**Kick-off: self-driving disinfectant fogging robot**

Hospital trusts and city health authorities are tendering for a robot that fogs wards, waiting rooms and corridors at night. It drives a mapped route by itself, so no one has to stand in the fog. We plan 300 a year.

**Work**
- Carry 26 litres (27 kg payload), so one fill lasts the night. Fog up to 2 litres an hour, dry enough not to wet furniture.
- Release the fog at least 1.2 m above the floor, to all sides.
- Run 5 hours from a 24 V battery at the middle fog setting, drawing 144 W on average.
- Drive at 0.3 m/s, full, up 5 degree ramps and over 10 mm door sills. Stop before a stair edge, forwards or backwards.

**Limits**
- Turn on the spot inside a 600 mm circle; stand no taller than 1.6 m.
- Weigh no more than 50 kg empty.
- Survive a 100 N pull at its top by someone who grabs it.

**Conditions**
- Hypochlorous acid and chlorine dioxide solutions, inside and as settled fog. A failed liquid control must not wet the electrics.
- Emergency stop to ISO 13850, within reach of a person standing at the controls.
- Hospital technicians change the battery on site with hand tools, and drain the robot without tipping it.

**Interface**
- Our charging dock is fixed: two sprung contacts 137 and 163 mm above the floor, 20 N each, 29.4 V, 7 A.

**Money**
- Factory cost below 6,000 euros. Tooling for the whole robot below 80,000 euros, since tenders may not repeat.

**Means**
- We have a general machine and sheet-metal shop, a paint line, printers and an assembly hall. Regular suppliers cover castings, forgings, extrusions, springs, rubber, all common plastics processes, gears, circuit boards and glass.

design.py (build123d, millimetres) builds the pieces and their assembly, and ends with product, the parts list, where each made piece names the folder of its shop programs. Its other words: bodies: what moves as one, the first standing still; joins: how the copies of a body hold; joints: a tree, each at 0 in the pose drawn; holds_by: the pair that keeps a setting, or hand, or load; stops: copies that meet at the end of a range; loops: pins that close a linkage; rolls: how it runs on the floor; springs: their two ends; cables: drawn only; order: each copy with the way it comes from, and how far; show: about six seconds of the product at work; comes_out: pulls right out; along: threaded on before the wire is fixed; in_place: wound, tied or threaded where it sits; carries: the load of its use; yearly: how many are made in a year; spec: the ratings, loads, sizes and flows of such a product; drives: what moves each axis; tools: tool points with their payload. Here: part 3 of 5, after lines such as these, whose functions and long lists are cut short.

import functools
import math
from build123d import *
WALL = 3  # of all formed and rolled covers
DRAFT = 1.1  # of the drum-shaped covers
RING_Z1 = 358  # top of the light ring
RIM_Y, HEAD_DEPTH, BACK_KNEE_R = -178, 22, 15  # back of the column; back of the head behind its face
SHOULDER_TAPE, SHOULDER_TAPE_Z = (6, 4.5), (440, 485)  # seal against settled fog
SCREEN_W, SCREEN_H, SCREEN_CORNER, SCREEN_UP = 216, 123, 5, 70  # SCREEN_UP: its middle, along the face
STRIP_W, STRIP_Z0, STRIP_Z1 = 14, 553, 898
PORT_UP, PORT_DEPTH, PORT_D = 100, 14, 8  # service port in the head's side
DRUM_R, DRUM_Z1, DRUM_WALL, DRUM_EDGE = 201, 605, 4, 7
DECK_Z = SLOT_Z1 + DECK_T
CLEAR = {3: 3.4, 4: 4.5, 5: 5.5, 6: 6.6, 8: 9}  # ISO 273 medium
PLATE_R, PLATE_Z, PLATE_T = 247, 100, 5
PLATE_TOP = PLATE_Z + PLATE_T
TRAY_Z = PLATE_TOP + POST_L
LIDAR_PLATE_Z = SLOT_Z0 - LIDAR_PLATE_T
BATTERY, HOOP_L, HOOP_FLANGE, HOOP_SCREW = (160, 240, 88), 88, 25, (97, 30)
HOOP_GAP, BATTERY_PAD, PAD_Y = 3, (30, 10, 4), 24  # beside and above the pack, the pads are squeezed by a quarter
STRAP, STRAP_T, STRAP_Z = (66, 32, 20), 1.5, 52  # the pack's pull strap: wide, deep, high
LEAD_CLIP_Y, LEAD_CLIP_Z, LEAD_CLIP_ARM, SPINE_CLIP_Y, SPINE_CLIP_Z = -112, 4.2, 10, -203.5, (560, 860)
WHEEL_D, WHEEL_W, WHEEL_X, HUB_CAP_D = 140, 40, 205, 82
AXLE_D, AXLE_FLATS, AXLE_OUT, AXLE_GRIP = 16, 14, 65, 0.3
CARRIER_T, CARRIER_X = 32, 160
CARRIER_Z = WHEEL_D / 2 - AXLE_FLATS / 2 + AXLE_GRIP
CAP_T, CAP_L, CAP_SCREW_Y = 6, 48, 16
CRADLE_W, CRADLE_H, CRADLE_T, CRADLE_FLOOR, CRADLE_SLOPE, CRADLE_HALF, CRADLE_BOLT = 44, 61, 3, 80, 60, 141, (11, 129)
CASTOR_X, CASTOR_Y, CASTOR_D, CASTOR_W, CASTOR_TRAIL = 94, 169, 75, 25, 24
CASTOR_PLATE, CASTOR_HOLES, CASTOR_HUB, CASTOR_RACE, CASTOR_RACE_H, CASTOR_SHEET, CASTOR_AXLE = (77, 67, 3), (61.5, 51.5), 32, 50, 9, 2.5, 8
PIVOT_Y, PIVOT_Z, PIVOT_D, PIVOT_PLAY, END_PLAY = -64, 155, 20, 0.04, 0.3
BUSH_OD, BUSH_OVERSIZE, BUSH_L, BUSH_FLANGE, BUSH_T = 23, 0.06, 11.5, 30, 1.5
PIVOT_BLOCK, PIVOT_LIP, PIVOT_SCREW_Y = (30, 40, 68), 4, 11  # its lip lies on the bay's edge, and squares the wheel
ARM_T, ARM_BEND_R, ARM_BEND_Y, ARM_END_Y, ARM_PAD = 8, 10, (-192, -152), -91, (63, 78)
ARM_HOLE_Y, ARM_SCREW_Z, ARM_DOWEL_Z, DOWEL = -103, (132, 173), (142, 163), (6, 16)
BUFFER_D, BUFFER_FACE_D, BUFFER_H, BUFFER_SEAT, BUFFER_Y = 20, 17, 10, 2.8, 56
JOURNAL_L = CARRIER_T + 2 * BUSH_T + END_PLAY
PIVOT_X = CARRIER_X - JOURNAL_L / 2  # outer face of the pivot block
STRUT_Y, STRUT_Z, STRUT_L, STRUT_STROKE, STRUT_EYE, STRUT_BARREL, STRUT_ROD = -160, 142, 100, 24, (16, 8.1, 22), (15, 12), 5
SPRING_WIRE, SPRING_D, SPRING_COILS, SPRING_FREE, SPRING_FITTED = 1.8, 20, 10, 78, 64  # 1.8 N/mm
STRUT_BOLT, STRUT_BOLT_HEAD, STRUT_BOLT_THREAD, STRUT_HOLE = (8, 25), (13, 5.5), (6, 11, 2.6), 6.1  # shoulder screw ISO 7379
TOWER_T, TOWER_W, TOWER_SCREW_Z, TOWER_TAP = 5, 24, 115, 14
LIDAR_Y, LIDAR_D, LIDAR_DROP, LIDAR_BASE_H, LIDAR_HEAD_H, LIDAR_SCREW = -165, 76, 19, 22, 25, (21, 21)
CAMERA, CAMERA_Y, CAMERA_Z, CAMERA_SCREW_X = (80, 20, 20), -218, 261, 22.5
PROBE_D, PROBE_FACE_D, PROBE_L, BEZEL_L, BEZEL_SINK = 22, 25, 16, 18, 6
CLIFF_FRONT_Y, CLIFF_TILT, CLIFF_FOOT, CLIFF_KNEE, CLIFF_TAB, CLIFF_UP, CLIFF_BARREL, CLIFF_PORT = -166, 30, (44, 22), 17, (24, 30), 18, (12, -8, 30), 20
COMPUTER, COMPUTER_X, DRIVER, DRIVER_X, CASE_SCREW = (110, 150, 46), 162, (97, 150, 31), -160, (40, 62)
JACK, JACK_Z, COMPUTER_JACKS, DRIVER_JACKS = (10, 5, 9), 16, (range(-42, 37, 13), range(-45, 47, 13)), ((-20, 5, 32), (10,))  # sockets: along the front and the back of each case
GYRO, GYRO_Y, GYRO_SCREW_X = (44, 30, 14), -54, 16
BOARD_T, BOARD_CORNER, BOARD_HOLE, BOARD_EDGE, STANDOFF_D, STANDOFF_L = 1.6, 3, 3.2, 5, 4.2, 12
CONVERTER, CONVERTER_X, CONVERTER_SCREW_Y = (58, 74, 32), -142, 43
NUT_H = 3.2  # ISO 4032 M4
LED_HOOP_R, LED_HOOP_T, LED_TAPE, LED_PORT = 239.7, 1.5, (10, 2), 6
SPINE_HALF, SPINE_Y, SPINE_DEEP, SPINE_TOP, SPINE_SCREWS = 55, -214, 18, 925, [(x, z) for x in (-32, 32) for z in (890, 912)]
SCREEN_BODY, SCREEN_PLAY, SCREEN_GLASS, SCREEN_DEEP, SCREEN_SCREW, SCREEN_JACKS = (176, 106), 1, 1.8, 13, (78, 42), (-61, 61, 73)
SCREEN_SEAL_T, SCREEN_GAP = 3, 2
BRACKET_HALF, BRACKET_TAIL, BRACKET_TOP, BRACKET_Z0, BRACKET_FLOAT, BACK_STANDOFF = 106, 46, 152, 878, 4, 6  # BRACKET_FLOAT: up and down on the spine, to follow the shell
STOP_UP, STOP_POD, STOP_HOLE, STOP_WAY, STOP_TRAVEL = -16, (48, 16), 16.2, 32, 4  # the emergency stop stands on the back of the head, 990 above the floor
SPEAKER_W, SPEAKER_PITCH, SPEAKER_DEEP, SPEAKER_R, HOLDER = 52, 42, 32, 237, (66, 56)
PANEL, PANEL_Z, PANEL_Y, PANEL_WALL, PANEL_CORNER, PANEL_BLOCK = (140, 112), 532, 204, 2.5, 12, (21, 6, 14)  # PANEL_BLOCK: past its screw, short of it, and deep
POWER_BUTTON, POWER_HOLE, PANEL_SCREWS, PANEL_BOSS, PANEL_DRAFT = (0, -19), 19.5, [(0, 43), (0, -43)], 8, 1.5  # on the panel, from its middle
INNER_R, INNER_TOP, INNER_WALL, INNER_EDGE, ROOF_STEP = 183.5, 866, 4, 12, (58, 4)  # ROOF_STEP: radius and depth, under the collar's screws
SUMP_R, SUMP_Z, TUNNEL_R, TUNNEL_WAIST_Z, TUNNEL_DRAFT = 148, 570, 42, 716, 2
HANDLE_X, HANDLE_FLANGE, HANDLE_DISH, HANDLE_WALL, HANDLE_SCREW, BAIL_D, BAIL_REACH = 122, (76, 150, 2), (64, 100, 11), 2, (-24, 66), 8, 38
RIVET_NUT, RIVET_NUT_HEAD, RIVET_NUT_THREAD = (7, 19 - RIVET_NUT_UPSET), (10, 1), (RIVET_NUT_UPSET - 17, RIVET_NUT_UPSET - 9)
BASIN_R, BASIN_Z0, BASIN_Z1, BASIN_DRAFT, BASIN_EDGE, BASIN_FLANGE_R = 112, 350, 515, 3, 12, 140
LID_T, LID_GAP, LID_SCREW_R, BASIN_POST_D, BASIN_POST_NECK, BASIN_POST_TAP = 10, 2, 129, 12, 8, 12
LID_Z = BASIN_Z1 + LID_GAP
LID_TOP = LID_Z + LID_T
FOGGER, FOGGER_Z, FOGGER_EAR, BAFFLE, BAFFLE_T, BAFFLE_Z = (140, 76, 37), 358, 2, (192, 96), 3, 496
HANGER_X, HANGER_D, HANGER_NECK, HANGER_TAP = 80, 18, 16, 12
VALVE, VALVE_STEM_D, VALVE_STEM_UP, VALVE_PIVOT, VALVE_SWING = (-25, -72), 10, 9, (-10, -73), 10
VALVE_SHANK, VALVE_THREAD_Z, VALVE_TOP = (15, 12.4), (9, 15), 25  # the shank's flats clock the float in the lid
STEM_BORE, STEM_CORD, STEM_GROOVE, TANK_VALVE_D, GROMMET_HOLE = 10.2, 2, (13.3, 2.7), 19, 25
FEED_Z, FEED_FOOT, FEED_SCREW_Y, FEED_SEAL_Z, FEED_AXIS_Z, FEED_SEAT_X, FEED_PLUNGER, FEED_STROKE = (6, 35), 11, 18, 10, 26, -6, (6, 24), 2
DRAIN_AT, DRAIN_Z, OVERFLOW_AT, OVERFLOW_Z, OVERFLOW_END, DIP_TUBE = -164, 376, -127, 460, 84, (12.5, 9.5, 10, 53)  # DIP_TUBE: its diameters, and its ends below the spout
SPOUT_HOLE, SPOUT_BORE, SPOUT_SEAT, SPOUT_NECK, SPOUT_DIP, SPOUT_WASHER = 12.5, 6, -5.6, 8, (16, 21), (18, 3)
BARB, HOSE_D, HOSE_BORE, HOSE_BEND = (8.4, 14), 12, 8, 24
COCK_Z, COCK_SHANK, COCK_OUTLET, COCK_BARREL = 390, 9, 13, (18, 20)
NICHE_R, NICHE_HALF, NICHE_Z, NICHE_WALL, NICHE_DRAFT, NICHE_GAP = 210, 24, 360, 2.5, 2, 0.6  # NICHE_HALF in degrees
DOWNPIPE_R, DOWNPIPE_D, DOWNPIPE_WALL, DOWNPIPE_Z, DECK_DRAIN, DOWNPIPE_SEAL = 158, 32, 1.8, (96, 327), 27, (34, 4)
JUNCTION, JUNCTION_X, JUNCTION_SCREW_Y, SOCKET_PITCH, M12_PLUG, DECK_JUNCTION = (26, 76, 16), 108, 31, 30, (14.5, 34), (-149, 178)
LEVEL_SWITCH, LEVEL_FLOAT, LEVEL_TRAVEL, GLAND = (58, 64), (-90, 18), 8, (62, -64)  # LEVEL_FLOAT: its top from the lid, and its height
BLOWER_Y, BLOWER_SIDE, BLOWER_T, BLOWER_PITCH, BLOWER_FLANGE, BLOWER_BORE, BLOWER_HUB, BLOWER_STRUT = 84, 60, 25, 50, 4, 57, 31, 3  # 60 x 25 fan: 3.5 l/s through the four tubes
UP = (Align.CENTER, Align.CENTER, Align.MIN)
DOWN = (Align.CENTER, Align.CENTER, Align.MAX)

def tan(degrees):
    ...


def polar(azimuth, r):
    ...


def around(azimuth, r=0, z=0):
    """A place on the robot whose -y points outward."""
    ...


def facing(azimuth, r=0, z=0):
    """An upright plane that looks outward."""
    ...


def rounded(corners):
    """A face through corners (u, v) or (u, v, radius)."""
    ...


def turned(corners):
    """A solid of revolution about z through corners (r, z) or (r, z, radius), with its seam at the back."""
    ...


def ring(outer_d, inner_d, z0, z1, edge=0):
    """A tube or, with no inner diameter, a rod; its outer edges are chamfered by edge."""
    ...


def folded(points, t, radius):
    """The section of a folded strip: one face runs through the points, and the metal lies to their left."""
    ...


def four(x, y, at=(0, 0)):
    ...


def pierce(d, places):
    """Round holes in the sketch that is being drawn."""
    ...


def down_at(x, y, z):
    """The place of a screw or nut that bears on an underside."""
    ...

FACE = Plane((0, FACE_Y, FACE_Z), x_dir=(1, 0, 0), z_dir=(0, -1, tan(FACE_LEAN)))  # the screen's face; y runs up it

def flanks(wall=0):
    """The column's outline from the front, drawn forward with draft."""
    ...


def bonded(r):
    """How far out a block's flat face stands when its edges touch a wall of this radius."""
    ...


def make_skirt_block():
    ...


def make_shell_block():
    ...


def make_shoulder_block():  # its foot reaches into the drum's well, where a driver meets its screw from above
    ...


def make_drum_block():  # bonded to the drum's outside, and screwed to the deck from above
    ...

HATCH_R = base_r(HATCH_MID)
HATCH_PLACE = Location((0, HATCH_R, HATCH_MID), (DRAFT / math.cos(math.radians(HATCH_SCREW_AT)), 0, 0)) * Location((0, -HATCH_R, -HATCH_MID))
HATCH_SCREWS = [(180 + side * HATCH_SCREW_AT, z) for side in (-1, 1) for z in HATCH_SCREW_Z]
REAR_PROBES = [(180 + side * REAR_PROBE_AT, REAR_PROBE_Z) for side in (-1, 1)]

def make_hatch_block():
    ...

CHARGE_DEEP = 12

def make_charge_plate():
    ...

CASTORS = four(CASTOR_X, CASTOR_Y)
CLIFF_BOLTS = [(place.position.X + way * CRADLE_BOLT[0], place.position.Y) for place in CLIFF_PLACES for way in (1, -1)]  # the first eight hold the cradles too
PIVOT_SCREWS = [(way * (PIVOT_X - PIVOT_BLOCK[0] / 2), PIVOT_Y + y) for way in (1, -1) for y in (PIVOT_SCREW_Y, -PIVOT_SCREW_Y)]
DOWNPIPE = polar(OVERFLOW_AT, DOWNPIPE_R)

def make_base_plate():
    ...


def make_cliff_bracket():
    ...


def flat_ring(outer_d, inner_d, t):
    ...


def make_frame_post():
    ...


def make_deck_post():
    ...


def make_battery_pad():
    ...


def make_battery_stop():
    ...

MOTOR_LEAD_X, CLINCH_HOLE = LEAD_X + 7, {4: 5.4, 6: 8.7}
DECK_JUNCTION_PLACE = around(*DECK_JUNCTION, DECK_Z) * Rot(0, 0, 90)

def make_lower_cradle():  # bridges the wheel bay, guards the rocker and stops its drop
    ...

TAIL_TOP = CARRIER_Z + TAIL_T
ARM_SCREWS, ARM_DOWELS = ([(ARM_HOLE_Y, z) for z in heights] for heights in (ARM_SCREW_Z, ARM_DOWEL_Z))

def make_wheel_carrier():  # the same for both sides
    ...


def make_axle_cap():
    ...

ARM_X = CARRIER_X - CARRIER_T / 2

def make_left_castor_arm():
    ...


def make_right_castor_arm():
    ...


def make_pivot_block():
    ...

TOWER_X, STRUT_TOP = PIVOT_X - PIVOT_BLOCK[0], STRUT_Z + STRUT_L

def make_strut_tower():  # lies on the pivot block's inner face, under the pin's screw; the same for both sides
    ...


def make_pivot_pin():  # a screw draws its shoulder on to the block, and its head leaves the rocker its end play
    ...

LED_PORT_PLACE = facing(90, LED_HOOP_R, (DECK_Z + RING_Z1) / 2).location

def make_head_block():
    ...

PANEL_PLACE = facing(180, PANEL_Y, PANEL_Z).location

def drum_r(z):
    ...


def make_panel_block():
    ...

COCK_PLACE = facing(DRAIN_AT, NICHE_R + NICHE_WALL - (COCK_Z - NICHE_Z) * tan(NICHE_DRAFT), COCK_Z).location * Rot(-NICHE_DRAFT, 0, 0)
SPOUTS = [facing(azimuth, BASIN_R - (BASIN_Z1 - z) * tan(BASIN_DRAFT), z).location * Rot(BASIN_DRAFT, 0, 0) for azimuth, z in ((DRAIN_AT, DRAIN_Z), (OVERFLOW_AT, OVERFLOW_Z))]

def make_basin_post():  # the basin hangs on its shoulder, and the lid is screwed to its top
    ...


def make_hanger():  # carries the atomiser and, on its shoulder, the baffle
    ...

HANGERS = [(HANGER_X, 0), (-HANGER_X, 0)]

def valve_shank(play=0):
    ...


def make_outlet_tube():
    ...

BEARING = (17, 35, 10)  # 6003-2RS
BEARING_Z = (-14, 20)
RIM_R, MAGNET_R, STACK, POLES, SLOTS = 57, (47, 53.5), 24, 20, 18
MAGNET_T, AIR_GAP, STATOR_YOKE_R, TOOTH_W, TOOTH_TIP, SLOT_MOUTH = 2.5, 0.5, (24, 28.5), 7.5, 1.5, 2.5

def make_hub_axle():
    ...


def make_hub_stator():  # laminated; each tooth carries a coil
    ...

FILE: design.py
def make_hub_magnets():  # NdFeB tiles in their steel yoke
    with BuildPart() as magnets:
        add(ring(2 * MAGNET_R[1], 2 * MAGNET_R[0], -STACK / 2, STACK / 2))
        with PolarLocations(MAGNET_R[0], POLES):
            Box(2 * MAGNET_T, 1, STACK, mode=Mode.SUBTRACT)
    return magnets.part


def make_hub_encoder():
    with BuildPart() as encoder:
        add(ring(44, 21, 6, 10))
    return encoder.part


def make_hub_rotor():
    side, seat, z = WHEEL_W / 2 - 1, BEARING[1] / 2, BEARING_Z[0] - BEARING[2] / 2
    with BuildPart() as rotor:
        add(turned([(BEARING[0] / 2 + 0.2, z - 3), (seat + 4, z - 3), (seat + 7, -side), (RIM_R, -side), (RIM_R, side), (HUB_CAP_D / 2, side), (HUB_CAP_D / 2, side - 4), (MAGNET_R[1], side - 4), (MAGNET_R[1], 4 - side),
                    (seat + 4, 4 - side), (seat + 4, z + BEARING[2]), (seat, z + BEARING[2]), (seat, z), (seat - 2.5, z), (seat - 2.5, z - 0.8), (BEARING[0] / 2 + 0.2, z - 0.8)]))
    return rotor.part


def make_hub_cap():
    seat, low, top = BEARING[1] / 2, BEARING_Z[1] - BEARING[2] / 2, WHEEL_W / 2 + 12
    with BuildPart() as cap:
        add(turned([(seat, low), (HUB_CAP_D / 2, low), (HUB_CAP_D / 2, top, 4), (0, top), (0, top - 4), (seat - 2.5, top - 4), (seat - 2.5, low + BEARING[2]), (seat, low + BEARING[2])]))
    return cap.part


def make_tyre():
    with BuildPart() as tyre:
        add(turned([(RIM_R, -WHEEL_W / 2), (WHEEL_D / 2, -WHEEL_W / 2, 8), (WHEEL_D / 2, WHEEL_W / 2, 8), (RIM_R, WHEEL_W / 2)]))
    return tyre.part


def make_bearing_inner():  # with its row of balls
    with BuildPart() as inner:
        add(ring(23, BEARING[0], -BEARING[2] / 2, BEARING[2] / 2))
        Torus(13, 2.4)
    return inner.part


def make_bearing_outer():
    with BuildPart() as outer:
        add(ring(BEARING[1], 28.5, -BEARING[2] / 2, BEARING[2] / 2))
        Torus(13, 2.44, mode=Mode.SUBTRACT)
    return outer.part


def make_pivot_bush():
    r = (BUSH_OD + BUSH_OVERSIZE) / 2
    with BuildPart() as bush:
        add(turned([(PIVOT_D / 2, BUSH_T - BUSH_L), (r - 0.3, BUSH_T - BUSH_L), (r, BUSH_T - BUSH_L + 0.8), (r, 0), (BUSH_FLANGE / 2, 0), (BUSH_FLANGE / 2, BUSH_T), (PIVOT_D / 2, BUSH_T, 1.3)]))
    return bush.part


def make_buffer_washer():  # moulded into the buffer
    return ring(10.6, 4.3, -BUFFER_SEAT, 1 - BUFFER_SEAT)


def make_rocker_buffer():
    with BuildPart() as buffer:
        add(turned([(2.15, 0), (BUFFER_D / 2, 0), (BUFFER_FACE_D / 2, -BUFFER_H, 1.1), (4.5, -BUFFER_H), (4.5, -BUFFER_SEAT), (2.15, -BUFFER_SEAT)]))
        add(make_buffer_washer(), mode=Mode.SUBTRACT)
    return buffer.part


SPRING_Z, PISTON_Z = (STRUT_L - SPRING_FITTED) / 2, (58, 62)


def strut_end():
    """An eye with its spring seat."""
    across, bore, wide = STRUT_EYE
    seat, guide = SPRING_D / 2, SPRING_D / 2 - SPRING_WIRE - 0.3
    with BuildPart(mode=Mode.PRIVATE) as end:
        add(turned([(0, 0), (5, 0), (5, SPRING_Z - 3), (seat, SPRING_Z - 3), (seat, SPRING_Z), (guide, SPRING_Z), (guide, SPRING_Z + 3), (0, SPRING_Z + 3)]))
        Cylinder(across / 2, wide, rotation=(0, 90, 0))
        Cylinder(bore / 2, wide, rotation=(0, 90, 0), mode=Mode.SUBTRACT)
    return end.part


def make_strut_rod():
    with BuildPart() as rod:
        add(strut_end())
        add(ring(STRUT_ROD, 0, SPRING_Z, PISTON_Z[0]))
        add(ring(STRUT_BARREL[1] - 0.1, 0, *PISTON_Z))
    return rod.part


def make_strut_barrel():
    low, high = PISTON_Z[0] - STRUT_STROKE / 2, PISTON_Z[1] + STRUT_STROKE / 2
    with BuildPart() as barrel:
        add(down_at(0, 0, STRUT_L) * strut_end())
        add(ring(STRUT_BARREL[0], 0, low - 8, STRUT_L - SPRING_Z))
        for room in (ring(STRUT_BARREL[1], 0, low, high), ring(STRUT_ROD + 0.1, 0, 0, low)):
            add(room, mode=Mode.SUBTRACT)
    return barrel.part


def make_strut_spring():
    return ring(SPRING_D, SPRING_D - 2 * SPRING_WIRE, 0, SPRING_FITTED)


def make_strut_bolt():
    (d, long), (head, high), (size, tip, neck) = STRUT_BOLT, STRUT_BOLT_HEAD, STRUT_BOLT_THREAD
    with BuildPart() as bolt:
        add(turned([(0, -tip), (size / 2 - 0.5, -tip), (size / 2, 0.5 - tip), (size / 2, -neck), (size / 2 - 0.7, -neck), (size / 2 - 0.7, 0), (d / 2, 0), (d / 2, long), (head / 2, long), (head / 2, long + high, 0.6), (0, long + high)]))
        with BuildSketch(Plane.XY.offset(long + high)):
            RegularPolygon(2, 6, major_radius=False)
        extrude(amount=-0.6 * high, mode=Mode.SUBTRACT)
    return bolt.part

CASTOR_CROWN = -CASTOR_PLATE[2] - CASTOR_RACE_H
CASTOR_AXLE_AT = Location((-CASTOR_TRAIL, 0, CASTOR_D / 2 - PLATE_Z), (90, 0, 0))


def make_castor_plate():
    t, under = CASTOR_PLATE[2], CASTOR_CROWN - CASTOR_SHEET - 0.2
    with BuildPart() as plate:
        with BuildSketch():
            RectangleRounded(*CASTOR_PLATE[:2], 6)
            add(pierce(CLEAR[6], four(CASTOR_HOLES[0] / 2, CASTOR_HOLES[1] / 2)), mode=Mode.SUBTRACT)
        extrude(amount=-t)
        add(turned([(0, -t), (18, -t), (23, CASTOR_CROWN / 2 - 1.45), (5, CASTOR_CROWN / 2 - 1.45), (5, under), (7.5, under), (5, under - 2.4), (0, under - 2.4)]))  # upper ball race and king pin
    return plate.part


def make_castor_fork():
    with BuildPart() as fork:
        with BuildSketch(Plane.YZ):
            with Locations((0, CASTOR_CROWN - PLATE_Z)):
                RectangleRounded(CASTOR_HUB + 2 * CASTOR_SHEET, 2 * PLATE_Z, 2.5 * CASTOR_SHEET)
                RectangleRounded(CASTOR_HUB, 2 * (PLATE_Z - CASTOR_SHEET), 1.5 * CASTOR_SHEET, mode=Mode.SUBTRACT)
        extrude(amount=CASTOR_D, both=True)
        with BuildSketch(Plane.XZ):
            eye = CASTOR_D / 2 - PLATE_Z
            add(rounded([(CASTOR_RACE / 2, CASTOR_CROWN), (CASTOR_RACE / 2, CASTOR_CROWN - 9, 8), (-CASTOR_TRAIL - 14, eye - 25, 10), (-CASTOR_RACE / 2 - 10, CASTOR_CROWN - 16, 30), (-CASTOR_RACE / 2, CASTOR_CROWN)]))
        extrude(amount=CASTOR_D, both=True, mode=Mode.INTERSECT)
        with Locations((0, 0, CASTOR_CROWN)):  # lower ball race
            Cone(CASTOR_RACE / 2, 23, CASTOR_RACE_H / 2, align=UP)
            Cylinder(5.1, 3 * CASTOR_RACE_H, mode=Mode.SUBTRACT)
        with Locations(CASTOR_AXLE_AT):  # riveted axle
            cheek = CASTOR_HUB / 2 + CASTOR_SHEET
            half = [(CASTOR_AXLE / 2, cheek), (7, cheek), (5.5, cheek + 1.6), (0, cheek + 1.6)]
            add(turned([*half, *[(r, -z) for r, z in reversed(half)]]))
    return fork.part


def make_castor_wheel():
    r, w, hub = CASTOR_D / 2, CASTOR_W / 2, CASTOR_HUB / 2 - 0.2
    half = [(CASTOR_AXLE / 2 + 0.1, hub), (9, hub), (9, 5), (25, 5), (27, w), (r, w, 7)]
    with BuildPart() as wheel:
        add(turned([*half, *[(c[0], -c[1], *c[2:]) for c in reversed(half)]]))
    return wheel.part


def case(size, corner, taps=(), fins=0, jacks=()):
    """A bought unit's case, with tapped holes in its underside, cooling ribs on top and sockets in its ends."""
    with BuildPart(mode=Mode.PRIVATE) as box:
        with BuildSketch():
            RectangleRounded(*size[:2], corner)
        extrude(amount=size[2])
        if taps:
            with Locations(*taps):
                Cylinder(1.5, 6, align=UP, mode=Mode.SUBTRACT)
        if fins:
            with Locations((0, 0, size[2])), GridLocations((size[0] - 10) / fins, 0, fins, 1):
                Box(4, size[1], 12, mode=Mode.SUBTRACT)
        for side, row in zip((-1, 1), jacks):
            with Locations(*[(x, side * (size[1] - JACK[1]) / 2, JACK_Z) for x in row]):
                Box(*JACK, mode=Mode.SUBTRACT)
    return box.part


def make_battery():
    with BuildPart() as pack:
        Box(*BATTERY, align=UP)
        fillet(pack.edges().filter_by(Axis.Y), 5)
        with BuildSketch(Plane.XY.offset(STRAP_Z)):
            with Locations((0, BATTERY[1] / 2)):
                RectangleRounded(STRAP[0], 2 * STRAP[1], 15)
                RectangleRounded(STRAP[0] - 2 * STRAP_T, 2 * (STRAP[1] - STRAP_T), 15 - STRAP_T, mode=Mode.SUBTRACT)
        extrude(amount=STRAP[2] / 2, both=True)
    return pack.part


def make_computer():
    return case(COMPUTER, 4, four(*CASE_SCREW), 12, COMPUTER_JACKS)


def make_motor_driver():
    return case(DRIVER, 2, four(*CASE_SCREW), 9, DRIVER_JACKS)


def make_gyroscope():
    return case(GYRO, 3, [(GYRO_SCREW_X, 0), (-GYRO_SCREW_X, 0)])


def make_converter():
    with BuildPart() as converter:
        add(case(CONVERTER, 3, fins=6))
        with BuildSketch():
            RectangleRounded(24, 2 * CONVERTER_SCREW_Y + 12, 4)
            add(pierce(CLEAR[4], [(0, CONVERTER_SCREW_Y), (0, -CONVERTER_SCREW_Y)]), mode=Mode.SUBTRACT)
        extrude(amount=3)
    return converter.part


def make_lidar_base():
    with BuildPart() as base:
        add(turned([(0, 0), (LIDAR_D / 2, 0), (LIDAR_D / 2, LIDAR_BASE_H), (8, LIDAR_BASE_H), (8, LIDAR_BASE_H + 5), (11, LIDAR_BASE_H + 5), (11, LIDAR_BASE_H + 8), (0, LIDAR_BASE_H + 8)]))
        with Locations(*four(*LIDAR_SCREW)):
            Cylinder(1.5, 6, align=UP, mode=Mode.SUBTRACT)
    return base.part


def make_lidar_rotor():
    z = LIDAR_BASE_H
    with BuildPart() as rotor:
        add(turned([(8.05, z + 0.1), (18, z + 0.1), (18, z + 10), (0, z + 10), (0, z + 8.1), (11.1, z + 8.1), (11.1, z + 4.9), (8.05, z + 4.9)]))
    return rotor.part


def make_lidar_head():
    z, r = LIDAR_BASE_H, LIDAR_D / 2 - 1
    with BuildPart() as head:
        add(turned([(18, z + 0.5), (r, z + 0.5), (r, z + LIDAR_HEAD_H, 4), (0, z + LIDAR_HEAD_H), (0, z + 10), (18, z + 10)]))
        with Locations(*[Location((x, -r, z + 15), (90, 0, 0)) for x in (-10, 10)]):  # laser and lens
            Cylinder(4.5, 10, mode=Mode.SUBTRACT)
    return head.part


def make_depth_camera():
    with BuildPart() as camera:
        with BuildSketch():
            RectangleRounded(CAMERA[0], CAMERA[2], 4)
        extrude(amount=CAMERA[1])
        with Locations(*[(x, 0, CAMERA[1]) for x in (-24, 0, 24)]):
            Hole(5, 1.5)
        with Locations((CAMERA_SCREW_X, 0), (-CAMERA_SCREW_X, 0)):
            Cylinder(1.5, 6, align=UP, mode=Mode.SUBTRACT)
    return camera.part


def make_sonar_probe():
    r = PROBE_D / 2 + 0.3  # its rubber sleeve is oversize, and has a barb
    with BuildPart() as probe:
        add(turned([(0, -PROBE_L), (r - 1, -PROBE_L), (r, 1 - PROBE_L), (r, -WALL - 3), (r + 0.6, -WALL - 0.3), (r, -WALL - 0.3), (r, 0), (PROBE_FACE_D / 2, 0), (PROBE_FACE_D / 2, 2.5, 1.5), (0, 2.5)]))
    return probe.part


def make_cliff_sensor():
    return ring(CLIFF_BARREL[0], 0, *CLIFF_BARREL[1:], 0.5)


def make_spout():  # its elbow points down inside the basin, so that the drain siphons it dry
    (inward, down), bore = SPOUT_DIP, SPOUT_BORE / 2
    with BuildPart() as spout:
        add(turned([(bore, SPOUT_SEAT - 3), (SPOUT_WASHER[0] / 2, SPOUT_SEAT - 3), (SPOUT_WASHER[0] / 2, SPOUT_SEAT), (6, SPOUT_SEAT), (6, SPOUT_NECK), (bore, SPOUT_NECK)]))
        add(ring(BARB[0], SPOUT_BORE, SPOUT_NECK - 1, SPOUT_NECK + BARB[1], 0.6))
        with BuildLine(Plane.YZ):
            FilletPolyline((0, SPOUT_SEAT - 3), (0, -inward), (-down, -inward), radius=6)
        with BuildSketch(Plane.XY.offset(SPOUT_SEAT - 3)):
            Circle(bore + 2)
            Circle(bore, mode=Mode.SUBTRACT)
        sweep()
    return spout.part


BARBS = [spout * Pos(0, 0, SPOUT_NECK) for spout in SPOUTS]
COCK_INLET, COCK_SPOUT = down_at(0, 0, -COCK_SHANK), Location((-COCK_OUTLET, 0, COCK_OUTLET), (0, -90, 0))
TAIL_KNEE, TAIL_END = (COCK_PLACE * COCK_SPOUT * Pos(0, 0, 55)).position, Vector(*polar(-DRAIN_AT, NICHE_R + 16), COCK_Z)


def hose(barb, *corners, bend=HOSE_BEND):
    """From the root of a barb through the corners."""
    with BuildPart(mode=Mode.PRIVATE) as tube:
        with BuildLine():
            FilletPolyline(barb.position, *corners, radius=bend)
        with BuildSketch(Plane(barb)):
            Circle(HOSE_D / 2)
            Circle(HOSE_BORE / 2, mode=Mode.SUBTRACT)
        sweep()
    return tube.part


def make_drain_hose():
    inlet, straight = COCK_PLACE * COCK_INLET, Pos(0, 0, BARB[1] + 8)
    return hose(BARBS[0], (BARBS[0] * straight).position, (inlet * straight).position, inlet.position)


def make_drain_tail():
    return hose(COCK_PLACE * COCK_SPOUT, TAIL_KNEE, TAIL_END, bend=5 * HOSE_BEND)


def make_overflow_hose():
    run = (DOWNPIPE_R - math.hypot(BARBS[1].position.X, BARBS[1].position.Y)) / math.cos(math.radians(BASIN_DRAFT))
    return hose(BARBS[1], (BARBS[1] * Pos(0, 0, run)).position, (*DOWNPIPE, OVERFLOW_END))


def make_dip_tube():
    return ring(*DIP_TUBE)


def make_hose_clip():
    with BuildPart() as clip:
        with BuildSketch():
            Circle(HOSE_D / 2 + 0.3)
            Rectangle(5, HOSE_D / 2 + 3, align=(Align.CENTER, Align.MIN))
            Circle(HOSE_D / 2 - 0.3, mode=Mode.SUBTRACT)
        extrude(amount=3.5, both=True)
    return clip.part


def make_cock_body():
    d, high = COCK_BARREL
    with BuildPart() as cock:
        add(ring(d, 0, 0, high))
        for place, neck in ((COCK_INLET, COCK_SHANK), (COCK_SPOUT, COCK_OUTLET)):
            with Locations(place):
                add(ring(HOSE_D, 0, -neck, 0))
                add(ring(BARB[0], 0, -1, BARB[1], 0.6))
                add(ring(SPOUT_BORE, 0, -neck - 3, BARB[1]), mode=Mode.SUBTRACT)
        add(turned([(0, 3), (6.1, 3), (6.1, 5), (5.05, 5), (5.05, high), (0, high)]), mode=Mode.SUBTRACT)
    return cock.part


def make_cock_plug():
    high = COCK_BARREL[1]
    with BuildPart() as plug:
        add(turned([(SPOUT_BORE / 2, 3.05), (6, 3.05), (6, 4.95), (5, 4.95), (5, high + 0.05), (6.5, high + 0.05), (6.5, high + 2), (0, high + 2), (0, high - 3), (SPOUT_BORE / 2, high - 3)]))
        with Locations((0, 0, high + 2)):  # wing handle
            Box(4, 26, 12, align=UP)
        with Locations(Location((0, 0, COCK_OUTLET), (-90, 0, 0))):
            Cylinder(SPOUT_BORE / 2 - 0.2, 6, align=UP, mode=Mode.SUBTRACT)
    return plug.part


def make_shoulder_seal():
    skin = [(drum_r(z), z) for z in SHOULDER_TAPE_Z]
    with BuildPart() as tape:
        add(flanks())
        add(flanks(SHOULDER_TAPE[0]), mode=Mode.SUBTRACT)
        add(turned([*skin, *[(r + SHOULDER_TAPE[1], z) for r, z in reversed(skin)]]), mode=Mode.INTERSECT)
        revolve(tape.faces().filter_by(Plane.XZ).sort_by(Axis.X)[-1], Axis.Z, 180)
    return tape.part


def make_touch_screen():  # the glass has a black border round its lit field of 154 x 86
    with BuildPart() as screen:
        with BuildSketch(Plane.XY.offset(SCREEN_GAP)):
            RectangleRounded(SCREEN_W, SCREEN_H, SCREEN_CORNER)
        extrude(amount=SCREEN_GLASS)
        with BuildSketch(Plane.XY.offset(SCREEN_GAP)):
            RectangleRounded(*SCREEN_BODY, SCREEN_CORNER)
        extrude(amount=-SCREEN_GAP - SCREEN_DEEP)
        with Locations(*[(*at, -SCREEN_DEEP) for at in four(*SCREEN_SCREW)]):
            Cylinder(1.5, 6, align=UP, mode=Mode.SUBTRACT)
        with Locations(*[(x, -SCREEN_BODY[1] / 2, -(WALL + SCREEN_DEEP) / 2) for x in SCREEN_JACKS]):
            Box(JACK[0], 2 * JACK[1], 7, mode=Mode.SUBTRACT)
    return screen.part


def make_port_plug():
    with BuildPart() as plug:
        add(turned([(0, -6), (PORT_D / 2 - 0.5, -6), (PORT_D / 2 + 0.6, -WALL - 0.2), (PORT_D / 2, -WALL - 0.2), (PORT_D / 2, 0), (6, 0), (6, 4, 2), (0, 4)]))
    return plug.part


def make_led_tape():
    z = (DECK_Z + RING_Z1 - LED_TAPE[0]) / 2
    with BuildPart() as tape:
        add(ring(2 * (LED_HOOP_R + LED_TAPE[1]), 2 * LED_HOOP_R, z, z + LED_TAPE[0]))
        with Locations(LED_PORT_PLACE):  # its ends meet at the grommet
            Box(LED_PORT + 3.2, 2 * LED_TAPE[0], 10, mode=Mode.SUBTRACT)
    return tape.part


def make_lead_grommet():
    r = LED_PORT / 2
    with BuildPart() as grommet:
        add(turned([(2, 1.5), (r + 1.5, 1.5, 0.6), (r + 1.5, 0), (r, 0), (r, -LED_HOOP_T), (r + 1.5, -LED_HOOP_T), (r + 1.5, -LED_HOOP_T - 1.5, 0.6), (2, -LED_HOOP_T - 1.5)]))
    return grommet.part


def make_lead_clip():
    with BuildPart() as clip:
        with BuildSketch(Plane.XZ):
            Rectangle(LEAD_CLIP_ARM + 5, 2.4, align=Align.MIN)
            with Locations((0, LEAD_CLIP_Z)):
                Circle(LEAD_CLIP_Z)
                Circle(3, mode=Mode.SUBTRACT)
        extrude(amount=5, both=True)
        with Locations((LEAD_CLIP_ARM, 0)):
            Cylinder(CLEAR[4] / 2, 10, mode=Mode.SUBTRACT)
    return clip.part


def make_spine_clip():
    with BuildPart() as clip:
        Box(16, 16, 2, align=UP)
        Box(16, 6, 11, align=UP)
        with Locations((0, 0, 2.5)):
            Box(13, 6, 7, align=UP, mode=Mode.SUBTRACT)
    return clip.part


# Crimp ring terminal M4
TERMINAL_HOLE = 4.3  # hole in the ring
TERMINAL_B = 8.5  # ring's outer diameter
TERMINAL_T = 0.8  # ring thickness
TERMINAL_F = 7.8  # from the stud's axis to the sleeve
TERMINAL_H = 10.5  # sleeve length
TERMINAL_BARREL = 4.0  # barrel's outer diameter; its bore is BARREL - 2 T
TERMINAL_BARRELL = 4.8  # barrel length
TERMINAL_SLEEVE = 4.9  # sleeve diameter before crimping


def make_terminal_terminal():
    with BuildPart() as terminal:
        with BuildSketch():
            Circle(TERMINAL_B / 2)
            with Locations((TERMINAL_F / 2 - 0.1, 0)):
                Rectangle(TERMINAL_F - 0.2, 0.85 * TERMINAL_BARREL)  # the neck, which runs into the barrel
            Circle(TERMINAL_HOLE / 2, mode=Mode.SUBTRACT)
        extrude(amount=TERMINAL_T)
        with BuildSketch(Plane.YZ.offset(TERMINAL_F - 0.8)):
            with Locations((0, TERMINAL_BARREL / 2)):
                Circle(TERMINAL_BARREL / 2)
                Circle(TERMINAL_BARREL / 2 - TERMINAL_T, mode=Mode.SUBTRACT)
        extrude(amount=TERMINAL_BARRELL)
    return terminal.part


def make_terminal_sleeve():
    with BuildPart() as sleeve:
        with BuildSketch(Plane.YZ.offset(TERMINAL_F)):
            with Locations((0, TERMINAL_BARREL / 2)):
                Circle(TERMINAL_SLEEVE / 2)
                Circle(TERMINAL_BARREL / 2 + 0.03, mode=Mode.SUBTRACT)
        extrude(amount=TERMINAL_H)
        fillet(sleeve.edges().filter_by(GeomType.CIRCLE).group_by(Axis.X)[-1].sort_by(SortBy.RADIUS)[-1], 0.2)
    return sleeve.part


def make_led_bar():
    with BuildPart() as bar:
        Box(12, STRIP_Z1 - STRIP_Z0 - 20, 1.5, align=UP)
        with GridLocations(0, 20, 1, 16):
            Box(5, 5, 3, align=UP)
    return bar.part


def make_speaker():
    with BuildPart() as speaker:
        with BuildSketch():
            RectangleRounded(SPEAKER_W, SPEAKER_W, 5)
            add(pierce(CLEAR[3], four(SPEAKER_PITCH / 2, SPEAKER_PITCH / 2)), mode=Mode.SUBTRACT)
        extrude(amount=-2)
        add(turned([(0, -2), (23.5, -2), (21, -18), (20, -18), (20, -SPEAKER_DEEP), (0, -SPEAKER_DEEP)]))
        add(turned([(0, 0), (21, 0), (8, -13), (0, -10)]), mode=Mode.SUBTRACT)  # cone
    return speaker.part


def make_stop_body():
    floor = 1 - STOP_TRAVEL
    with BuildPart() as piece:
        add(turned([(0, -9.5), (8, -9.5), (8, 0), (10, 0), (10, 5, 1.2), (5.7, 5), (5.7, 3), (6.7, 3), (6.7, floor), (0, floor)]))
    return piece.part


def make_stop_head():
    with BuildPart() as head:
        add(turned([(0, 1), (6.6, 1), (6.6, 3), (5.6, 3), (5.6, 13), (15, 13, 1.5), (15, 27, 7), (0, 27)]))
    return head.part


def make_stop_nut():
    with BuildPart() as nut:
        add(ring(20, 16, 0, 4))
        with PolarLocations(10, 12):
            Cylinder(1, 4, align=UP, mode=Mode.SUBTRACT)
    return nut.part


def make_stop_contacts():
    with BuildPart() as contacts:
        with BuildSketch(Plane.XY.offset(-9.5)):
            RectangleRounded(20, 20, 2)
        extrude(amount=-6)
        with Locations((0, 0, -15.5)), GridLocations(8.8, 0, 2, 1):
            Box(8.5, 17.8, 12.5, align=DOWN)
        with Locations((0, 0, -28)), GridLocations(8.8, 13.3, 2, 2):  # tabs
            Box(2.8, 0.5, 6, align=DOWN)
    return contacts.part


def make_power_body():
    with BuildPart() as piece:
        add(turned([(0, -30), (8.5, -30), (8.5, -16), (9.5, -16), (9.5, 0), (11, 0), (11, 1.2), (10.2, 2), (7.35, 2), (7.35, 0.5), (8.1, 0.5), (8.1, -3), (0, -3)]))
        with Locations((0, 0, -30)), GridLocations(4.75, 0, 3, 1):
            Box(0.5, 2.8, 7, align=DOWN)
    return piece.part


def make_power_cap():
    with BuildPart() as cap:
        add(turned([(0, -0.5), (8, -0.5), (8, 0.5), (7.25, 0.5), (7.25, 2.3, 0.25), (0, 2.3)]))
    return cap.part


def make_power_nut():
    return hex_nut(19, 22, 3)


def make_power_socket():  # plugs on to the button's tabs, and covers them
    with BuildPart() as socket:
        add(ring(18, 0, -46, -30, 0.5))
        add(make_power_body(), mode=Mode.SUBTRACT)
    return socket.part


def make_fogger():
    with BuildPart() as fogger:
        add(case(FOGGER, 6))
        with BuildSketch():
            RectangleRounded(2 * HANGER_X + 16, 24, 5)
            add(pierce(CLEAR[5], HANGERS), mode=Mode.SUBTRACT)
        extrude(amount=FOGGER_EAR)
        with Locations((-6, 0, FOGGER[2])), GridLocations(40, 36, 3, 2):  # six 20 mm discs under their rings
            Cylinder(15, 3, align=UP)
            Cylinder(10, 6, mode=Mode.SUBTRACT)
        with Locations((FOGGER[0] / 2 - 11, 0, FOGGER[2])):  # probe against running dry
            Cylinder(4, 18, align=UP)
    return fogger.part


def make_valve_body():
    x, z = VALVE_PIVOT
    with BuildPart() as valve:
        stem, neck = VALVE_STEM_D / 2, VALVE_THREAD_Z[1]
        add(turned([(1.5, z + 4), (3.5, z + 4), (3.5, z + 6), (7, z + 6), (7, -3), (11, -3), (11, 0), (6, 0), (6, neck), (stem, neck), (stem, VALVE_TOP - 2), (4, VALVE_TOP), (3, VALVE_TOP), (3, z + 10), (1.5, z + 10)]))
        with BuildSketch():
            add(valve_shank())
            Circle(stem, mode=Mode.SUBTRACT)
        extrude(amount=VALVE_THREAD_Z[0])
        with Locations((x - 3, 0, z + 6)):
            Box(18, 12.4, 6, align=UP)
        with Locations(*[(x, side * 5.2, z - 4) for side in (1, -1)]):  # cheeks
            Box(8, 2, 12, align=UP)
        with Locations(Location((x, 0, z), (90, 0, 0))):
            Cylinder(1.5, 12)
        with Locations((x - 10, 0, z + 4.5)):  # stop for the arm's tail
            Box(4, 8, 2, align=UP)
    return valve.part


def make_valve_float():
    x, z = VALVE_PIVOT
    tail = 4.5 / math.cos(math.radians(VALVE_SWING)) - 11 * tan(VALVE_SWING)
    with BuildPart() as arm:
        with BuildSketch(Plane.XZ):
            add(rounded([(x - 11, z - 3.5), (24, z - 3.5), (32, z - 14), (42, z - 14), (30, z + 2.5), (5, z + 2.5), (5, z + 4), (-5, z + 4), (x - 3, z + 3), (x - 11, z + tail)]))
            add(pierce(3.1, [VALVE_PIVOT]), mode=Mode.SUBTRACT)
        extrude(amount=4, both=True)
        add(turned([(0, 0), (14, 0, 5), (14, 45, 5), (0, 45)]).moved(Location((25, 0, z - 18), (0, 90, 0))))
    return arm.part


def stem_groove(z):
    return ring(STEM_GROOVE[0], 0, z - STEM_GROOVE[1] / 2, z + STEM_GROOVE[1] / 2)


FEED_TOP = SUMP_Z + VALVE_STEM_UP - LID_TOP
FEED_SEAT = Location((FEED_SEAT_X, 0, FEED_AXIS_Z), (0, -90, 0))


def make_feed_body():
    (low, high), stem = FEED_Z, VALVE_STEM_D / 2
    with BuildPart() as valve:
        add(turned([(0, low), (10, low), (10, high), (stem, high), (stem, FEED_TOP - 2), (stem - 1, FEED_TOP), (0, FEED_TOP)]))
        with Locations((-20, 0, FEED_AXIS_Z)):  # coil
            Box(40, 18, 18)
        with BuildSketch(Plane.XY.offset(low)):
            SlotCenterToCenter(2 * FEED_SCREW_Y, 10, rotation=90)
        extrude(amount=FEED_FOOT - low)
        with Locations((0, FEED_SCREW_Y), (0, -FEED_SCREW_Y)):
            Cylinder(5, low, align=UP)
            Cylinder(CLEAR[4] / 2, FEED_FOOT, align=UP, mode=Mode.SUBTRACT)
        for room in (ring(STEM_BORE, 0, low, VALVE_TOP - LID_T + 1), stem_groove(FEED_SEAL_Z), ring(4, 0, low, FEED_AXIS_Z - 3.2), ring(4, 0, FEED_AXIS_Z - 1.8, FEED_TOP)):
            add(room, mode=Mode.SUBTRACT)
        with Locations(FEED_SEAT):  # chamber, plunger's bore, seat and outlet
            Cylinder(7, 4, align=UP, mode=Mode.SUBTRACT)
            Cylinder(FEED_PLUNGER[0] / 2 + 0.05, FEED_PLUNGER[1] + FEED_STROKE, align=UP, mode=Mode.SUBTRACT)
        with Locations(FEED_SEAT, FEED_SEAT * Pos(-5, 0)):
            Cylinder(1.5, -FEED_SEAT_X, align=DOWN, mode=Mode.SUBTRACT)
    return valve.part


def make_feed_plunger():
    return ring(FEED_PLUNGER[0], 0, 0, FEED_PLUNGER[1], 0.3)


TANK_SEAL_Z = 2


def make_tank_valve():  # the stem holds its poppet open, and its cone finds the stem from 4 mm off
    r, bore, top = TANK_VALVE_D / 2, STEM_BORE / 2, INNER_WALL + 4
    with BuildPart() as valve:
        add(turned([(r - 1, -6), (r + 4, -6), (r + 4, -3), (r, -3), (r, top), (r + 0.7, top), (r - 1.5, top + 3), (r - 1.5, 24), (0, 24), (0, 21), (bore, 21), (bore, -1.5)]))
        add(stem_groove(TANK_SEAL_Z), mode=Mode.SUBTRACT)
        with Locations((0, 0, top + 7)), PolarLocations(r, 16):  # strainer
            Box(r + 1, 0.6, 11, mode=Mode.SUBTRACT)
    return valve.part


def make_tank_grommet():
    r, hole = TANK_VALVE_D / 2 - 0.4, GROMMET_HOLE / 2 + 0.2  # squeezed by a sixth between valve and tank
    with BuildPart() as grommet:
        add(turned([(r, -3), (hole + 4, -3), (hole + 4, 0), (hole, 0), (hole, INNER_WALL), (hole + 1.2, INNER_WALL), (hole - 1, INNER_WALL + 4), (r, INNER_WALL + 4)]))
    return grommet.part


BAIL_HALF = HANDLE_DISH[1] / 2 - HANDLE_WALL - BAIL_D / 2 - 2
BAIL_PIVOT = Location((HANDLE_WALL + (BAIL_D - HANDLE_DISH[0]) / 2, 0, HANDLE_WALL + BAIL_D / 2 - HANDLE_DISH[2]), (90, 0, 0))


def make_handle_dish():
    wide, long, deep = HANDLE_DISH
    with BuildPart() as dish:
        with BuildSketch():
            RectangleRounded(*HANDLE_FLANGE[:2], 8)
            add(pierce(CLEAR[5], [(HANDLE_SCREW[0], side * HANDLE_SCREW[1]) for side in (1, -1)]), mode=Mode.SUBTRACT)
        extrude(amount=HANDLE_FLANGE[2])
        with BuildSketch():
            RectangleRounded(wide, long, 6.5)
        extrude(amount=-deep)
        with Locations((0, 0, HANDLE_WALL - deep)):
            Box(wide - 2 * HANDLE_WALL, 2 * BAIL_HALF + BAIL_D + 0.6, 2 * deep, align=UP, mode=Mode.SUBTRACT)
        with Locations(BAIL_PIVOT):
            Cylinder(2.6, long - 2, mode=Mode.SUBTRACT)
    return dish.part


def make_handle_bail():
    with BuildPart() as bail:
        with BuildSketch(Plane(BAIL_PIVOT.position)):
            outer, tip = BAIL_HALF + BAIL_D / 2, BAIL_REACH + BAIL_D / 2
            add(folded([(0, -outer), (tip, -outer), (tip, outer), (0, outer)], BAIL_D, 6))
        extrude(amount=BAIL_D / 2, both=True)
        with Locations(*[BAIL_PIVOT * Rot(flip, 0, 0) * Pos(0, 0, BAIL_HALF) for flip in (0, 180)]):
            Cylinder(BAIL_D / 2, BAIL_D)
            Cylinder(2.5, BAIL_D / 2 + 2.6, align=UP)
    return bail.part


def make_rivet_nut():
    (d, long), (head, high), (low, top) = RIVET_NUT, RIVET_NUT_HEAD, RIVET_NUT_THREAD
    with BuildPart() as nut:
        add(turned([(0, -long), (d / 2, -long, 1), (d / 2, 0), (head / 2, 0), (head / 2, high), (2.8, high), (2.8, top), (2.5, top), (2.5, low), (0, low)]))
    return nut.part


LID_SOCKETS = [Location((JUNCTION[0] / 2, side * SOCKET_PITCH / 2, JUNCTION[2] / 2), (0, 90, 0)) for side in (1, -1)]
DECK_SOCKETS = [Pos(0, side * SOCKET_PITCH / 2, JUNCTION[2]) for side in (1, -1)]


def socket_box(sockets):
    with BuildPart(mode=Mode.PRIVATE) as box:
        add(case(JUNCTION, 4))
        with Locations((0, JUNCTION_SCREW_Y), (0, -JUNCTION_SCREW_Y)):
            Hole(CLEAR[4] / 2)
        with Locations(*sockets):
            Cylinder(6, 10, align=DOWN, mode=Mode.SUBTRACT)
    return box.part


def make_junction_box():
    return socket_box(LID_SOCKETS)


def make_deck_junction():
    return socket_box(DECK_SOCKETS)


def make_cable_plug():
    with BuildPart() as plug:
        add(ring(M12_PLUG[0], 0, 0, M12_PLUG[1], 0.5))
        Cylinder(6, 8, align=DOWN)
    return plug.part


HIGH_FLOAT_UP = LEVEL_FLOAT[1] + 2  # the upper float lies on the collar that stops the lower one


def make_level_stem():
    top, low = LEVEL_FLOAT[0], LEVEL_FLOAT[0] - LEVEL_FLOAT[1] - LEVEL_TRAVEL
    with BuildPart() as stem:
        add(turned([(0, 12), (4, 12), (4, 0), (8, 0), (8, -4), (4, -4), (4, low), (0, low)]))
        with Locations(*[(0, 0, z) for z in (low - 2, top, top + HIGH_FLOAT_UP + LEVEL_TRAVEL)]):
            Cylinder(7, 2, align=UP)
    return stem.part


def make_level_float():
    with BuildPart() as piece:
        add(ring(24, 8.4, LEVEL_FLOAT[0] - LEVEL_FLOAT[1], LEVEL_FLOAT[0], 1))
    return piece.part


def make_blower_housing():
    with BuildPart() as housing:
        with BuildSketch(Plane.XY, Plane.XY.offset(BLOWER_T - BLOWER_FLANGE)):
            RectangleRounded(BLOWER_SIDE, BLOWER_SIDE, 4.2)
            add(pierce(4.3, four(BLOWER_PITCH / 2, BLOWER_PITCH / 2)), mode=Mode.SUBTRACT)
        extrude(amount=BLOWER_FLANGE)
        Cylinder(BLOWER_SIDE / 2 - 0.2, BLOWER_T, align=UP)
        Cylinder(BLOWER_BORE / 2, BLOWER_T, align=UP, mode=Mode.SUBTRACT)
        Cylinder(BLOWER_HUB / 2, BLOWER_STRUT, align=UP)
        with PolarLocations((BLOWER_BORE + BLOWER_HUB) / 4, 3):
            Box((BLOWER_BORE - BLOWER_HUB) / 2 + 2, 3.8, BLOWER_STRUT, align=UP)
        add(turned([(0, 1), (10, 1), (10, 12), (2, 12), (2, 19), (3.5, 19), (3.5, 20.5), (0, 20.5)]))  # motor and spindle
    return housing.part


def make_blower_impeller():
    low, high, r = BLOWER_STRUT + 0.4, BLOWER_T - 0.5, BLOWER_HUB / 2
    with BuildPart() as impeller:
        with PolarLocations(BLOWER_BORE / 2 - 8, 7), Locations(Location((0, 0, (low + high) / 2), (45, 0, 0))):
            Box(16, 22, 1)
        Cylinder(BLOWER_BORE / 2 - 0.8, BLOWER_T, align=UP, mode=Mode.INTERSECT)
        add(turned([(10.5, low), (r, low), (r, high, 1.2), (0, high), (0, 20.6), (3.6, 20.6), (3.6, 18.9), (2.05, 18.9), (2.05, 12.1), (10.5, 12.1)]))
    return impeller.part


def make_cable_gland():
    with BuildPart() as gland:
        add(turned([(3, -8), (6, -8), (6, 5.5), (8.4, 5.5), (8.4, 17), (6, 22), (3, 22)]))
        add(hex_nut(12, 15, 3.5))
    return gland.part


# ---------------------------------------------------------------- standard parts
def hex_nut(d, flats, high):
    with BuildPart(mode=Mode.PRIVATE) as nut:
        with BuildSketch():
            RegularPolygon(flats / 2, 6, major_radius=False)
            Circle(d / 2, mode=Mode.SUBTRACT)
        extrude(amount=high)
    return nut.part


def make_lock_nut():
    with BuildPart() as nut:
        add(hex_nut(4, 7, NUT_H))
        add(turned([(2, NUT_H), (3.3, NUT_H), (2.8, 5), (2, 5)]))
    return nut.part


def clinch_nut(d):
    across, high = {4: (7.9, 2), 6: (11, 4)}[d]
    with BuildPart(mode=Mode.PRIVATE) as nut:
        add(turned([(d / 2, -0.9), (CLINCH_HOLE[d] / 2, -0.9), (CLINCH_HOLE[d] / 2, 0), (across / 2, 0), (across / 2, high), (d / 2, high)]))
    return nut.part


HEADS = {"ISO7380": {3: (5.7, 1.65, 2), 4: (7.6, 2.2, 2.5), 5: (9.5, 2.75, 3), 6: (10.5, 3.3, 4), 8: (14, 4.4, 5)}, "TAPPING": {2.9: (5.5, 2.4, 0), 4.2: (8, 3.5, 0)}}  # across, high, key


@functools.cache
def screw(kind, d, length):
    across, high, key = HEADS[kind][d]
    r = across / 2
    head = {"ISO7380": [(r, 0.15 * high), (0.85 * r, 0.5 * high), (0.42 * r, high)], "TAPPING": [(r, 0.55 * high), (0.65 * r, high)]}[kind]
    tip = [(0.1 * d, -length), (d / 2, 0.8 * d - length)] if kind == "TAPPING" else [(d / 2 - 0.5, -length), (d / 2, 0.5 - length)]
    with BuildPart(mode=Mode.PRIVATE) as piece:
        add(turned([(0, -length), *tip, (d / 2, 0), (r, 0), *head, (0, high)]))
        with BuildSketch(Plane.XY.offset(high)):
            if key:
                RegularPolygon(key / 2, 6, major_radius=False)
            else:
                Rectangle(d, 0.2 * d)
                Rectangle(0.2 * d, d)
        extrude(amount=-0.55 * high, mode=Mode.SUBTRACT)
    return piece.part


def o_ring(bore, cord):
    with BuildPart(mode=Mode.PRIVATE) as seal:
        Torus((bore + cord) / 2, cord / 2)
    return seal.part


# ---------------------------------------------------------------- assembly
SIDES = (Rot(0, 0, 0), Rot(0, 0, 180))  # left, right
HUBS = [side * Location((WHEEL_X, 0, WHEEL_D / 2), (0, 90, 0)) for side in SIDES]
PIVOTS = [Location((way * PIVOT_X, PIVOT_Y, PIVOT_Z), (0, way * 90, 0)) for way in (1, -1)]
BUSH_PLACES = [pivot * Pos(0, 0, JOURNAL_L / 2) * Rot(flip, 0, 0) * Pos(0, 0, CARRIER_T / 2) for pivot in PIVOTS for flip in (0, 180)]
BUFFER_PLACES = [place for way in (1, -1) for place in (down_at(way * CARRIER_X, BUFFER_Y, TAIL_TOP), Pos(way * CARRIER_X, BUFFER_Y, CARRIER_Z))]
STRUT_PLACES = [Pos(way * (TOWER_X + ARM_X - ARM_T) / 2, STRUT_Y, STRUT_Z) for way in (1, -1)]
STRUT_BOLT_PLACES = [Location((way * x, STRUT_Y, z), (0, way * turn, 0)) for way in (1, -1) for x, z, turn in ((ARM_X - ARM_T, STRUT_Z, -90), (TOWER_X, STRUT_TOP, 90))]
CAP_Z = (WHEEL_D - AXLE_FLATS) / 2 - CAP_T

CASTOR_PLACES = [Location((*at, PLATE_Z), (0, 0, 90)) for at in CASTORS]
LIDAR_PLACE = Pos(0, LIDAR_Y, LIDAR_PLATE_Z - LIDAR_DROP)
PROBE_PLACES = [HATCH_PLACE * facing(azimuth, HATCH_R, z).location for azimuth, z in REAR_PROBES]
HATCH_SCREW_PLACES = [HATCH_PLACE * facing(azimuth, HATCH_R, z).location for azimuth, z in HATCH_SCREWS]
STOP_PLACE, POWER_PLACE = FACE.location * down_at(0, STOP_UP, -HEAD_DEPTH - STOP_POD[1]), PANEL_PLACE * Pos(*POWER_BUTTON)
PANEL_BLOCK_PLACES = [around(180, bonded(drum_r(PANEL_Z + up) - DRUM_WALL), PANEL_Z + up) * Rot(-DRAFT, 180 * (up < 0), 0) for _, up in PANEL_SCREWS]
VALVE_PLACE, LEVEL_PLACE, BLOWER_PLACE = Pos(*VALVE, LID_Z), Pos(*LEVEL_SWITCH, LID_Z), Pos(0, BLOWER_Y, LID_TOP)
FEED_PLACE, JUNCTION_PLACE, DIP_PLACE = Pos(*VALVE, LID_TOP), Pos(JUNCTION_X, 0, LID_TOP), SPOUTS[1] * Location((0, 0, -SPOUT_DIP[0]), (90, 0, 0))
PLUG_PLACES = [*[JUNCTION_PLACE * socket for socket in LID_SOCKETS], *[DECK_JUNCTION_PLACE * socket for socket in DECK_SOCKETS]]
HOSE_CLIP_PLACES = [place * Pos(0, 0, BARB[1] / 2) for place in (*BARBS, COCK_PLACE * COCK_INLET, COCK_PLACE * COCK_SPOUT * Rot(0, 0, 180), DIP_PLACE * Location((0, 0, DIP_TUBE[2] - 1), (0, 0, 90)))]
PAD_PLACES = [*[down_at(0, way * PAD_Y, PLATE_TOP + BATTERY[2] + HOOP_GAP) for way in (1, -1)], *[facing(azimuth, -BATTERY[0] / 2 - HOOP_GAP, PLATE_TOP + BATTERY[2] / 2).location for azimuth in (90, -90)]]
TERMINAL_Z = -CHARGE_DEEP - NUT_H
LEAD_CLIP_PLACES = [down_at(way * MOTOR_LEAD_X, LEAD_CLIP_Y, TRAY_Z) * side for way, side in zip((1, -1), SIDES)]
SPINE_CLIP_PLACES = [Pos(0, SPINE_CLIP_Y) * facing(azimuth, SPINE_HALF, z).location for azimuth in (90, -90) for z in SPINE_CLIP_Z]

if __name__ == "__main__":
    lower_cradle, pivot_block, pivot_pin, bush, buffer, buffer_washer = make_lower_cradle(), make_pivot_block(), make_pivot_pin(), make_pivot_bush(), make_rocker_buffer(), make_buffer_washer()
    dowel, cliff_bracket, sensor_nut, panel_block, cable_plug, level_float = ring(DOWEL[0], 0, 0, DOWEL[1], 0.5), make_cliff_bracket(), hex_nut(12, 17, 4), make_panel_block(), make_cable_plug(), make_level_float()
    tower, strut_barrel, strut_rod, strut_spring, strut_bolt, strut_nut = make_strut_tower(), make_strut_barrel(), make_strut_rod(), make_strut_spring(), make_strut_bolt(), hex_nut(6, 10, 5.2)
    handle_dish, handle_bail, rivet_nut = make_handle_dish(), make_handle_bail(), make_rivet_nut()
    spout, spout_washer, spout_nut, hose_clip, stem_seal = make_spout(), flat_ring(SPOUT_WASHER[0], 12, SPOUT_WASHER[1]), hex_nut(12, 17, 5), make_hose_clip(), o_ring(VALVE_STEM_D, STEM_CORD)
    carrier, axle_cap, frame_post, deck_post, basin_post = make_wheel_carrier(), make_axle_cap(), make_frame_post(), make_deck_post(), make_basin_post()
    axle, stator, magnets, encoder, rotor, hub_cap, tyre = make_hub_axle(), make_hub_stator(), make_hub_magnets(), make_hub_encoder(), make_hub_rotor(), make_hub_cap(), make_tyre()
    inner_ring, outer_ring, castor_plate, castor_fork, castor_wheel = make_bearing_inner(), make_bearing_outer(), make_castor_plate(), make_castor_fork(), make_castor_wheel()
    skirt_block, shell_block, hatch_block, shoulder_block, drum_block, head_block = make_skirt_block(), make_shell_block(), make_hatch_block(), make_shoulder_block(), make_drum_block(), make_head_block()
    battery_stop, charge_plate, probe, cliff_sensor, tube = make_battery_stop(), make_charge_plate(), make_sonar_probe(), make_cliff_sensor(), make_outlet_tube()
    lock_nut, small_clinch, large_clinch, charge_nut, long_stud, short_stud = make_lock_nut(), clinch_nut(4), clinch_nut(6), hex_nut(4, 7, NUT_H), ring(4, 0, 0, 25), ring(4, 0, 0, 12)
    board_standoff, back_standoff = ring(STANDOFF_D, 3, 0, STANDOFF_L), ring(STANDOFF_D, 3, 0, BACK_STANDOFF)
    hanger, terminal, terminal_sleeve, lead_clip, spine_clip, pad = make_hanger(), make_terminal_terminal(), make_terminal_sleeve(), make_lead_clip(), make_spine_clip(), make_battery_pad()
    assembly = Compound(children=[
        Pos(0, 0, PLATE_Z) * make_base_plate(),  # Base plate-1
        *[down_at(way * CARRIER_X, 0, PLATE_Z) * lower_cradle for way in (1, -1)],  # Lower cradle
        *[down_at(*at, PLATE_Z - CRADLE_T) * screw("ISO7380", 6, 16) for at in CLIFF_BOLTS[:8]],  # Cradle bolt, thread lock
        *[Pos(way * PIVOT_X, PIVOT_Y, PLATE_TOP) * side * pivot_block for way, side in zip((1, -1), SIDES)],  # Pivot block
        *[down_at(*at, PLATE_Z) * screw("ISO7380", 8, 20) for at in PIVOT_SCREWS],  # Block screw, thread lock
        *[pivot * pivot_pin for pivot in PIVOTS],  # Pivot pin
        *[Pos(way * (TOWER_X - TOWER_T / 2), 0, 0) * tower for way in (1, -1)],  # Strut tower
        *[Location((way * (TOWER_X - TOWER_T), PIVOT_Y, TOWER_SCREW_Z), (0, -way * 90, 0)) * screw("ISO7380", 6, 16) for way in (1, -1)],  # Tower screw, thread lock
        *[pivot * down_at(0, 0, -PIVOT_BLOCK[0] - TOWER_T) * screw("ISO7380", 8, 20) for pivot in PIVOTS],  # Pivot screw, thread lock
        *[Pos(way * CARRIER_X, 0, 0) * carrier for way in (1, -1)],  # Wheel carrier
        *[place * bush for place in BUSH_PLACES],  # Pivot bush
        *[place * buffer for place in BUFFER_PLACES],  # Rocker buffer
        *[place * buffer_washer for place in BUFFER_PLACES],  # Buffer washer
        *[place * down_at(0, 0, -BUFFER_SEAT) * screw("ISO7380", 4, 10) for place in BUFFER_PLACES],  # Buffer screw, thread lock
        Location() * make_left_castor_arm(),  # Left castor arm-1
        Location() * make_right_castor_arm(),  # Right castor arm-1
        *[Location((way * (ARM_X - ARM_T), *at), (0, way * 90, 0)) * dowel for way in (1, -1) for at in ARM_DOWELS],  # Arm dowel
        *[Location((way * (ARM_X + CARRIER_T), *at), (0, way * 90, 0)) * screw("ISO7380", 6, 40) for way in (1, -1) for at in ARM_SCREWS],  # Arm screw, thread lock
        *[place * strut_barrel for place in STRUT_PLACES],  # Strut barrel
        *[place * strut_rod for place in STRUT_PLACES],  # Strut rod
        *[place * Pos(0, 0, SPRING_Z) * strut_spring for place in STRUT_PLACES],  # Strut spring
        *[place * strut_bolt for place in STRUT_BOLT_PLACES],  # Strut bolt
        *[place * down_at(0, 0, -TOWER_T) * strut_nut for place in STRUT_BOLT_PLACES[1::2]],  # Strut nut, thread lock
        *[side * Pos(CARRIER_X, 0, CAP_Z) * axle_cap for side in SIDES],  # Axle cap
        *[side * down_at(CARRIER_X, y, CAP_Z) * screw("ISO7380", 5, 20) for side in SIDES for y in (CAP_SCREW_Y, -CAP_SCREW_Y)],  # Axle screw, thread lock
        *[hub * axle for hub in HUBS],  # Motor axle
        *[hub * stator for hub in HUBS],  # Motor stator
        *[hub * encoder for hub in HUBS],  # Motor encoder
        *[hub * magnets for hub in HUBS],  # Motor magnet ring
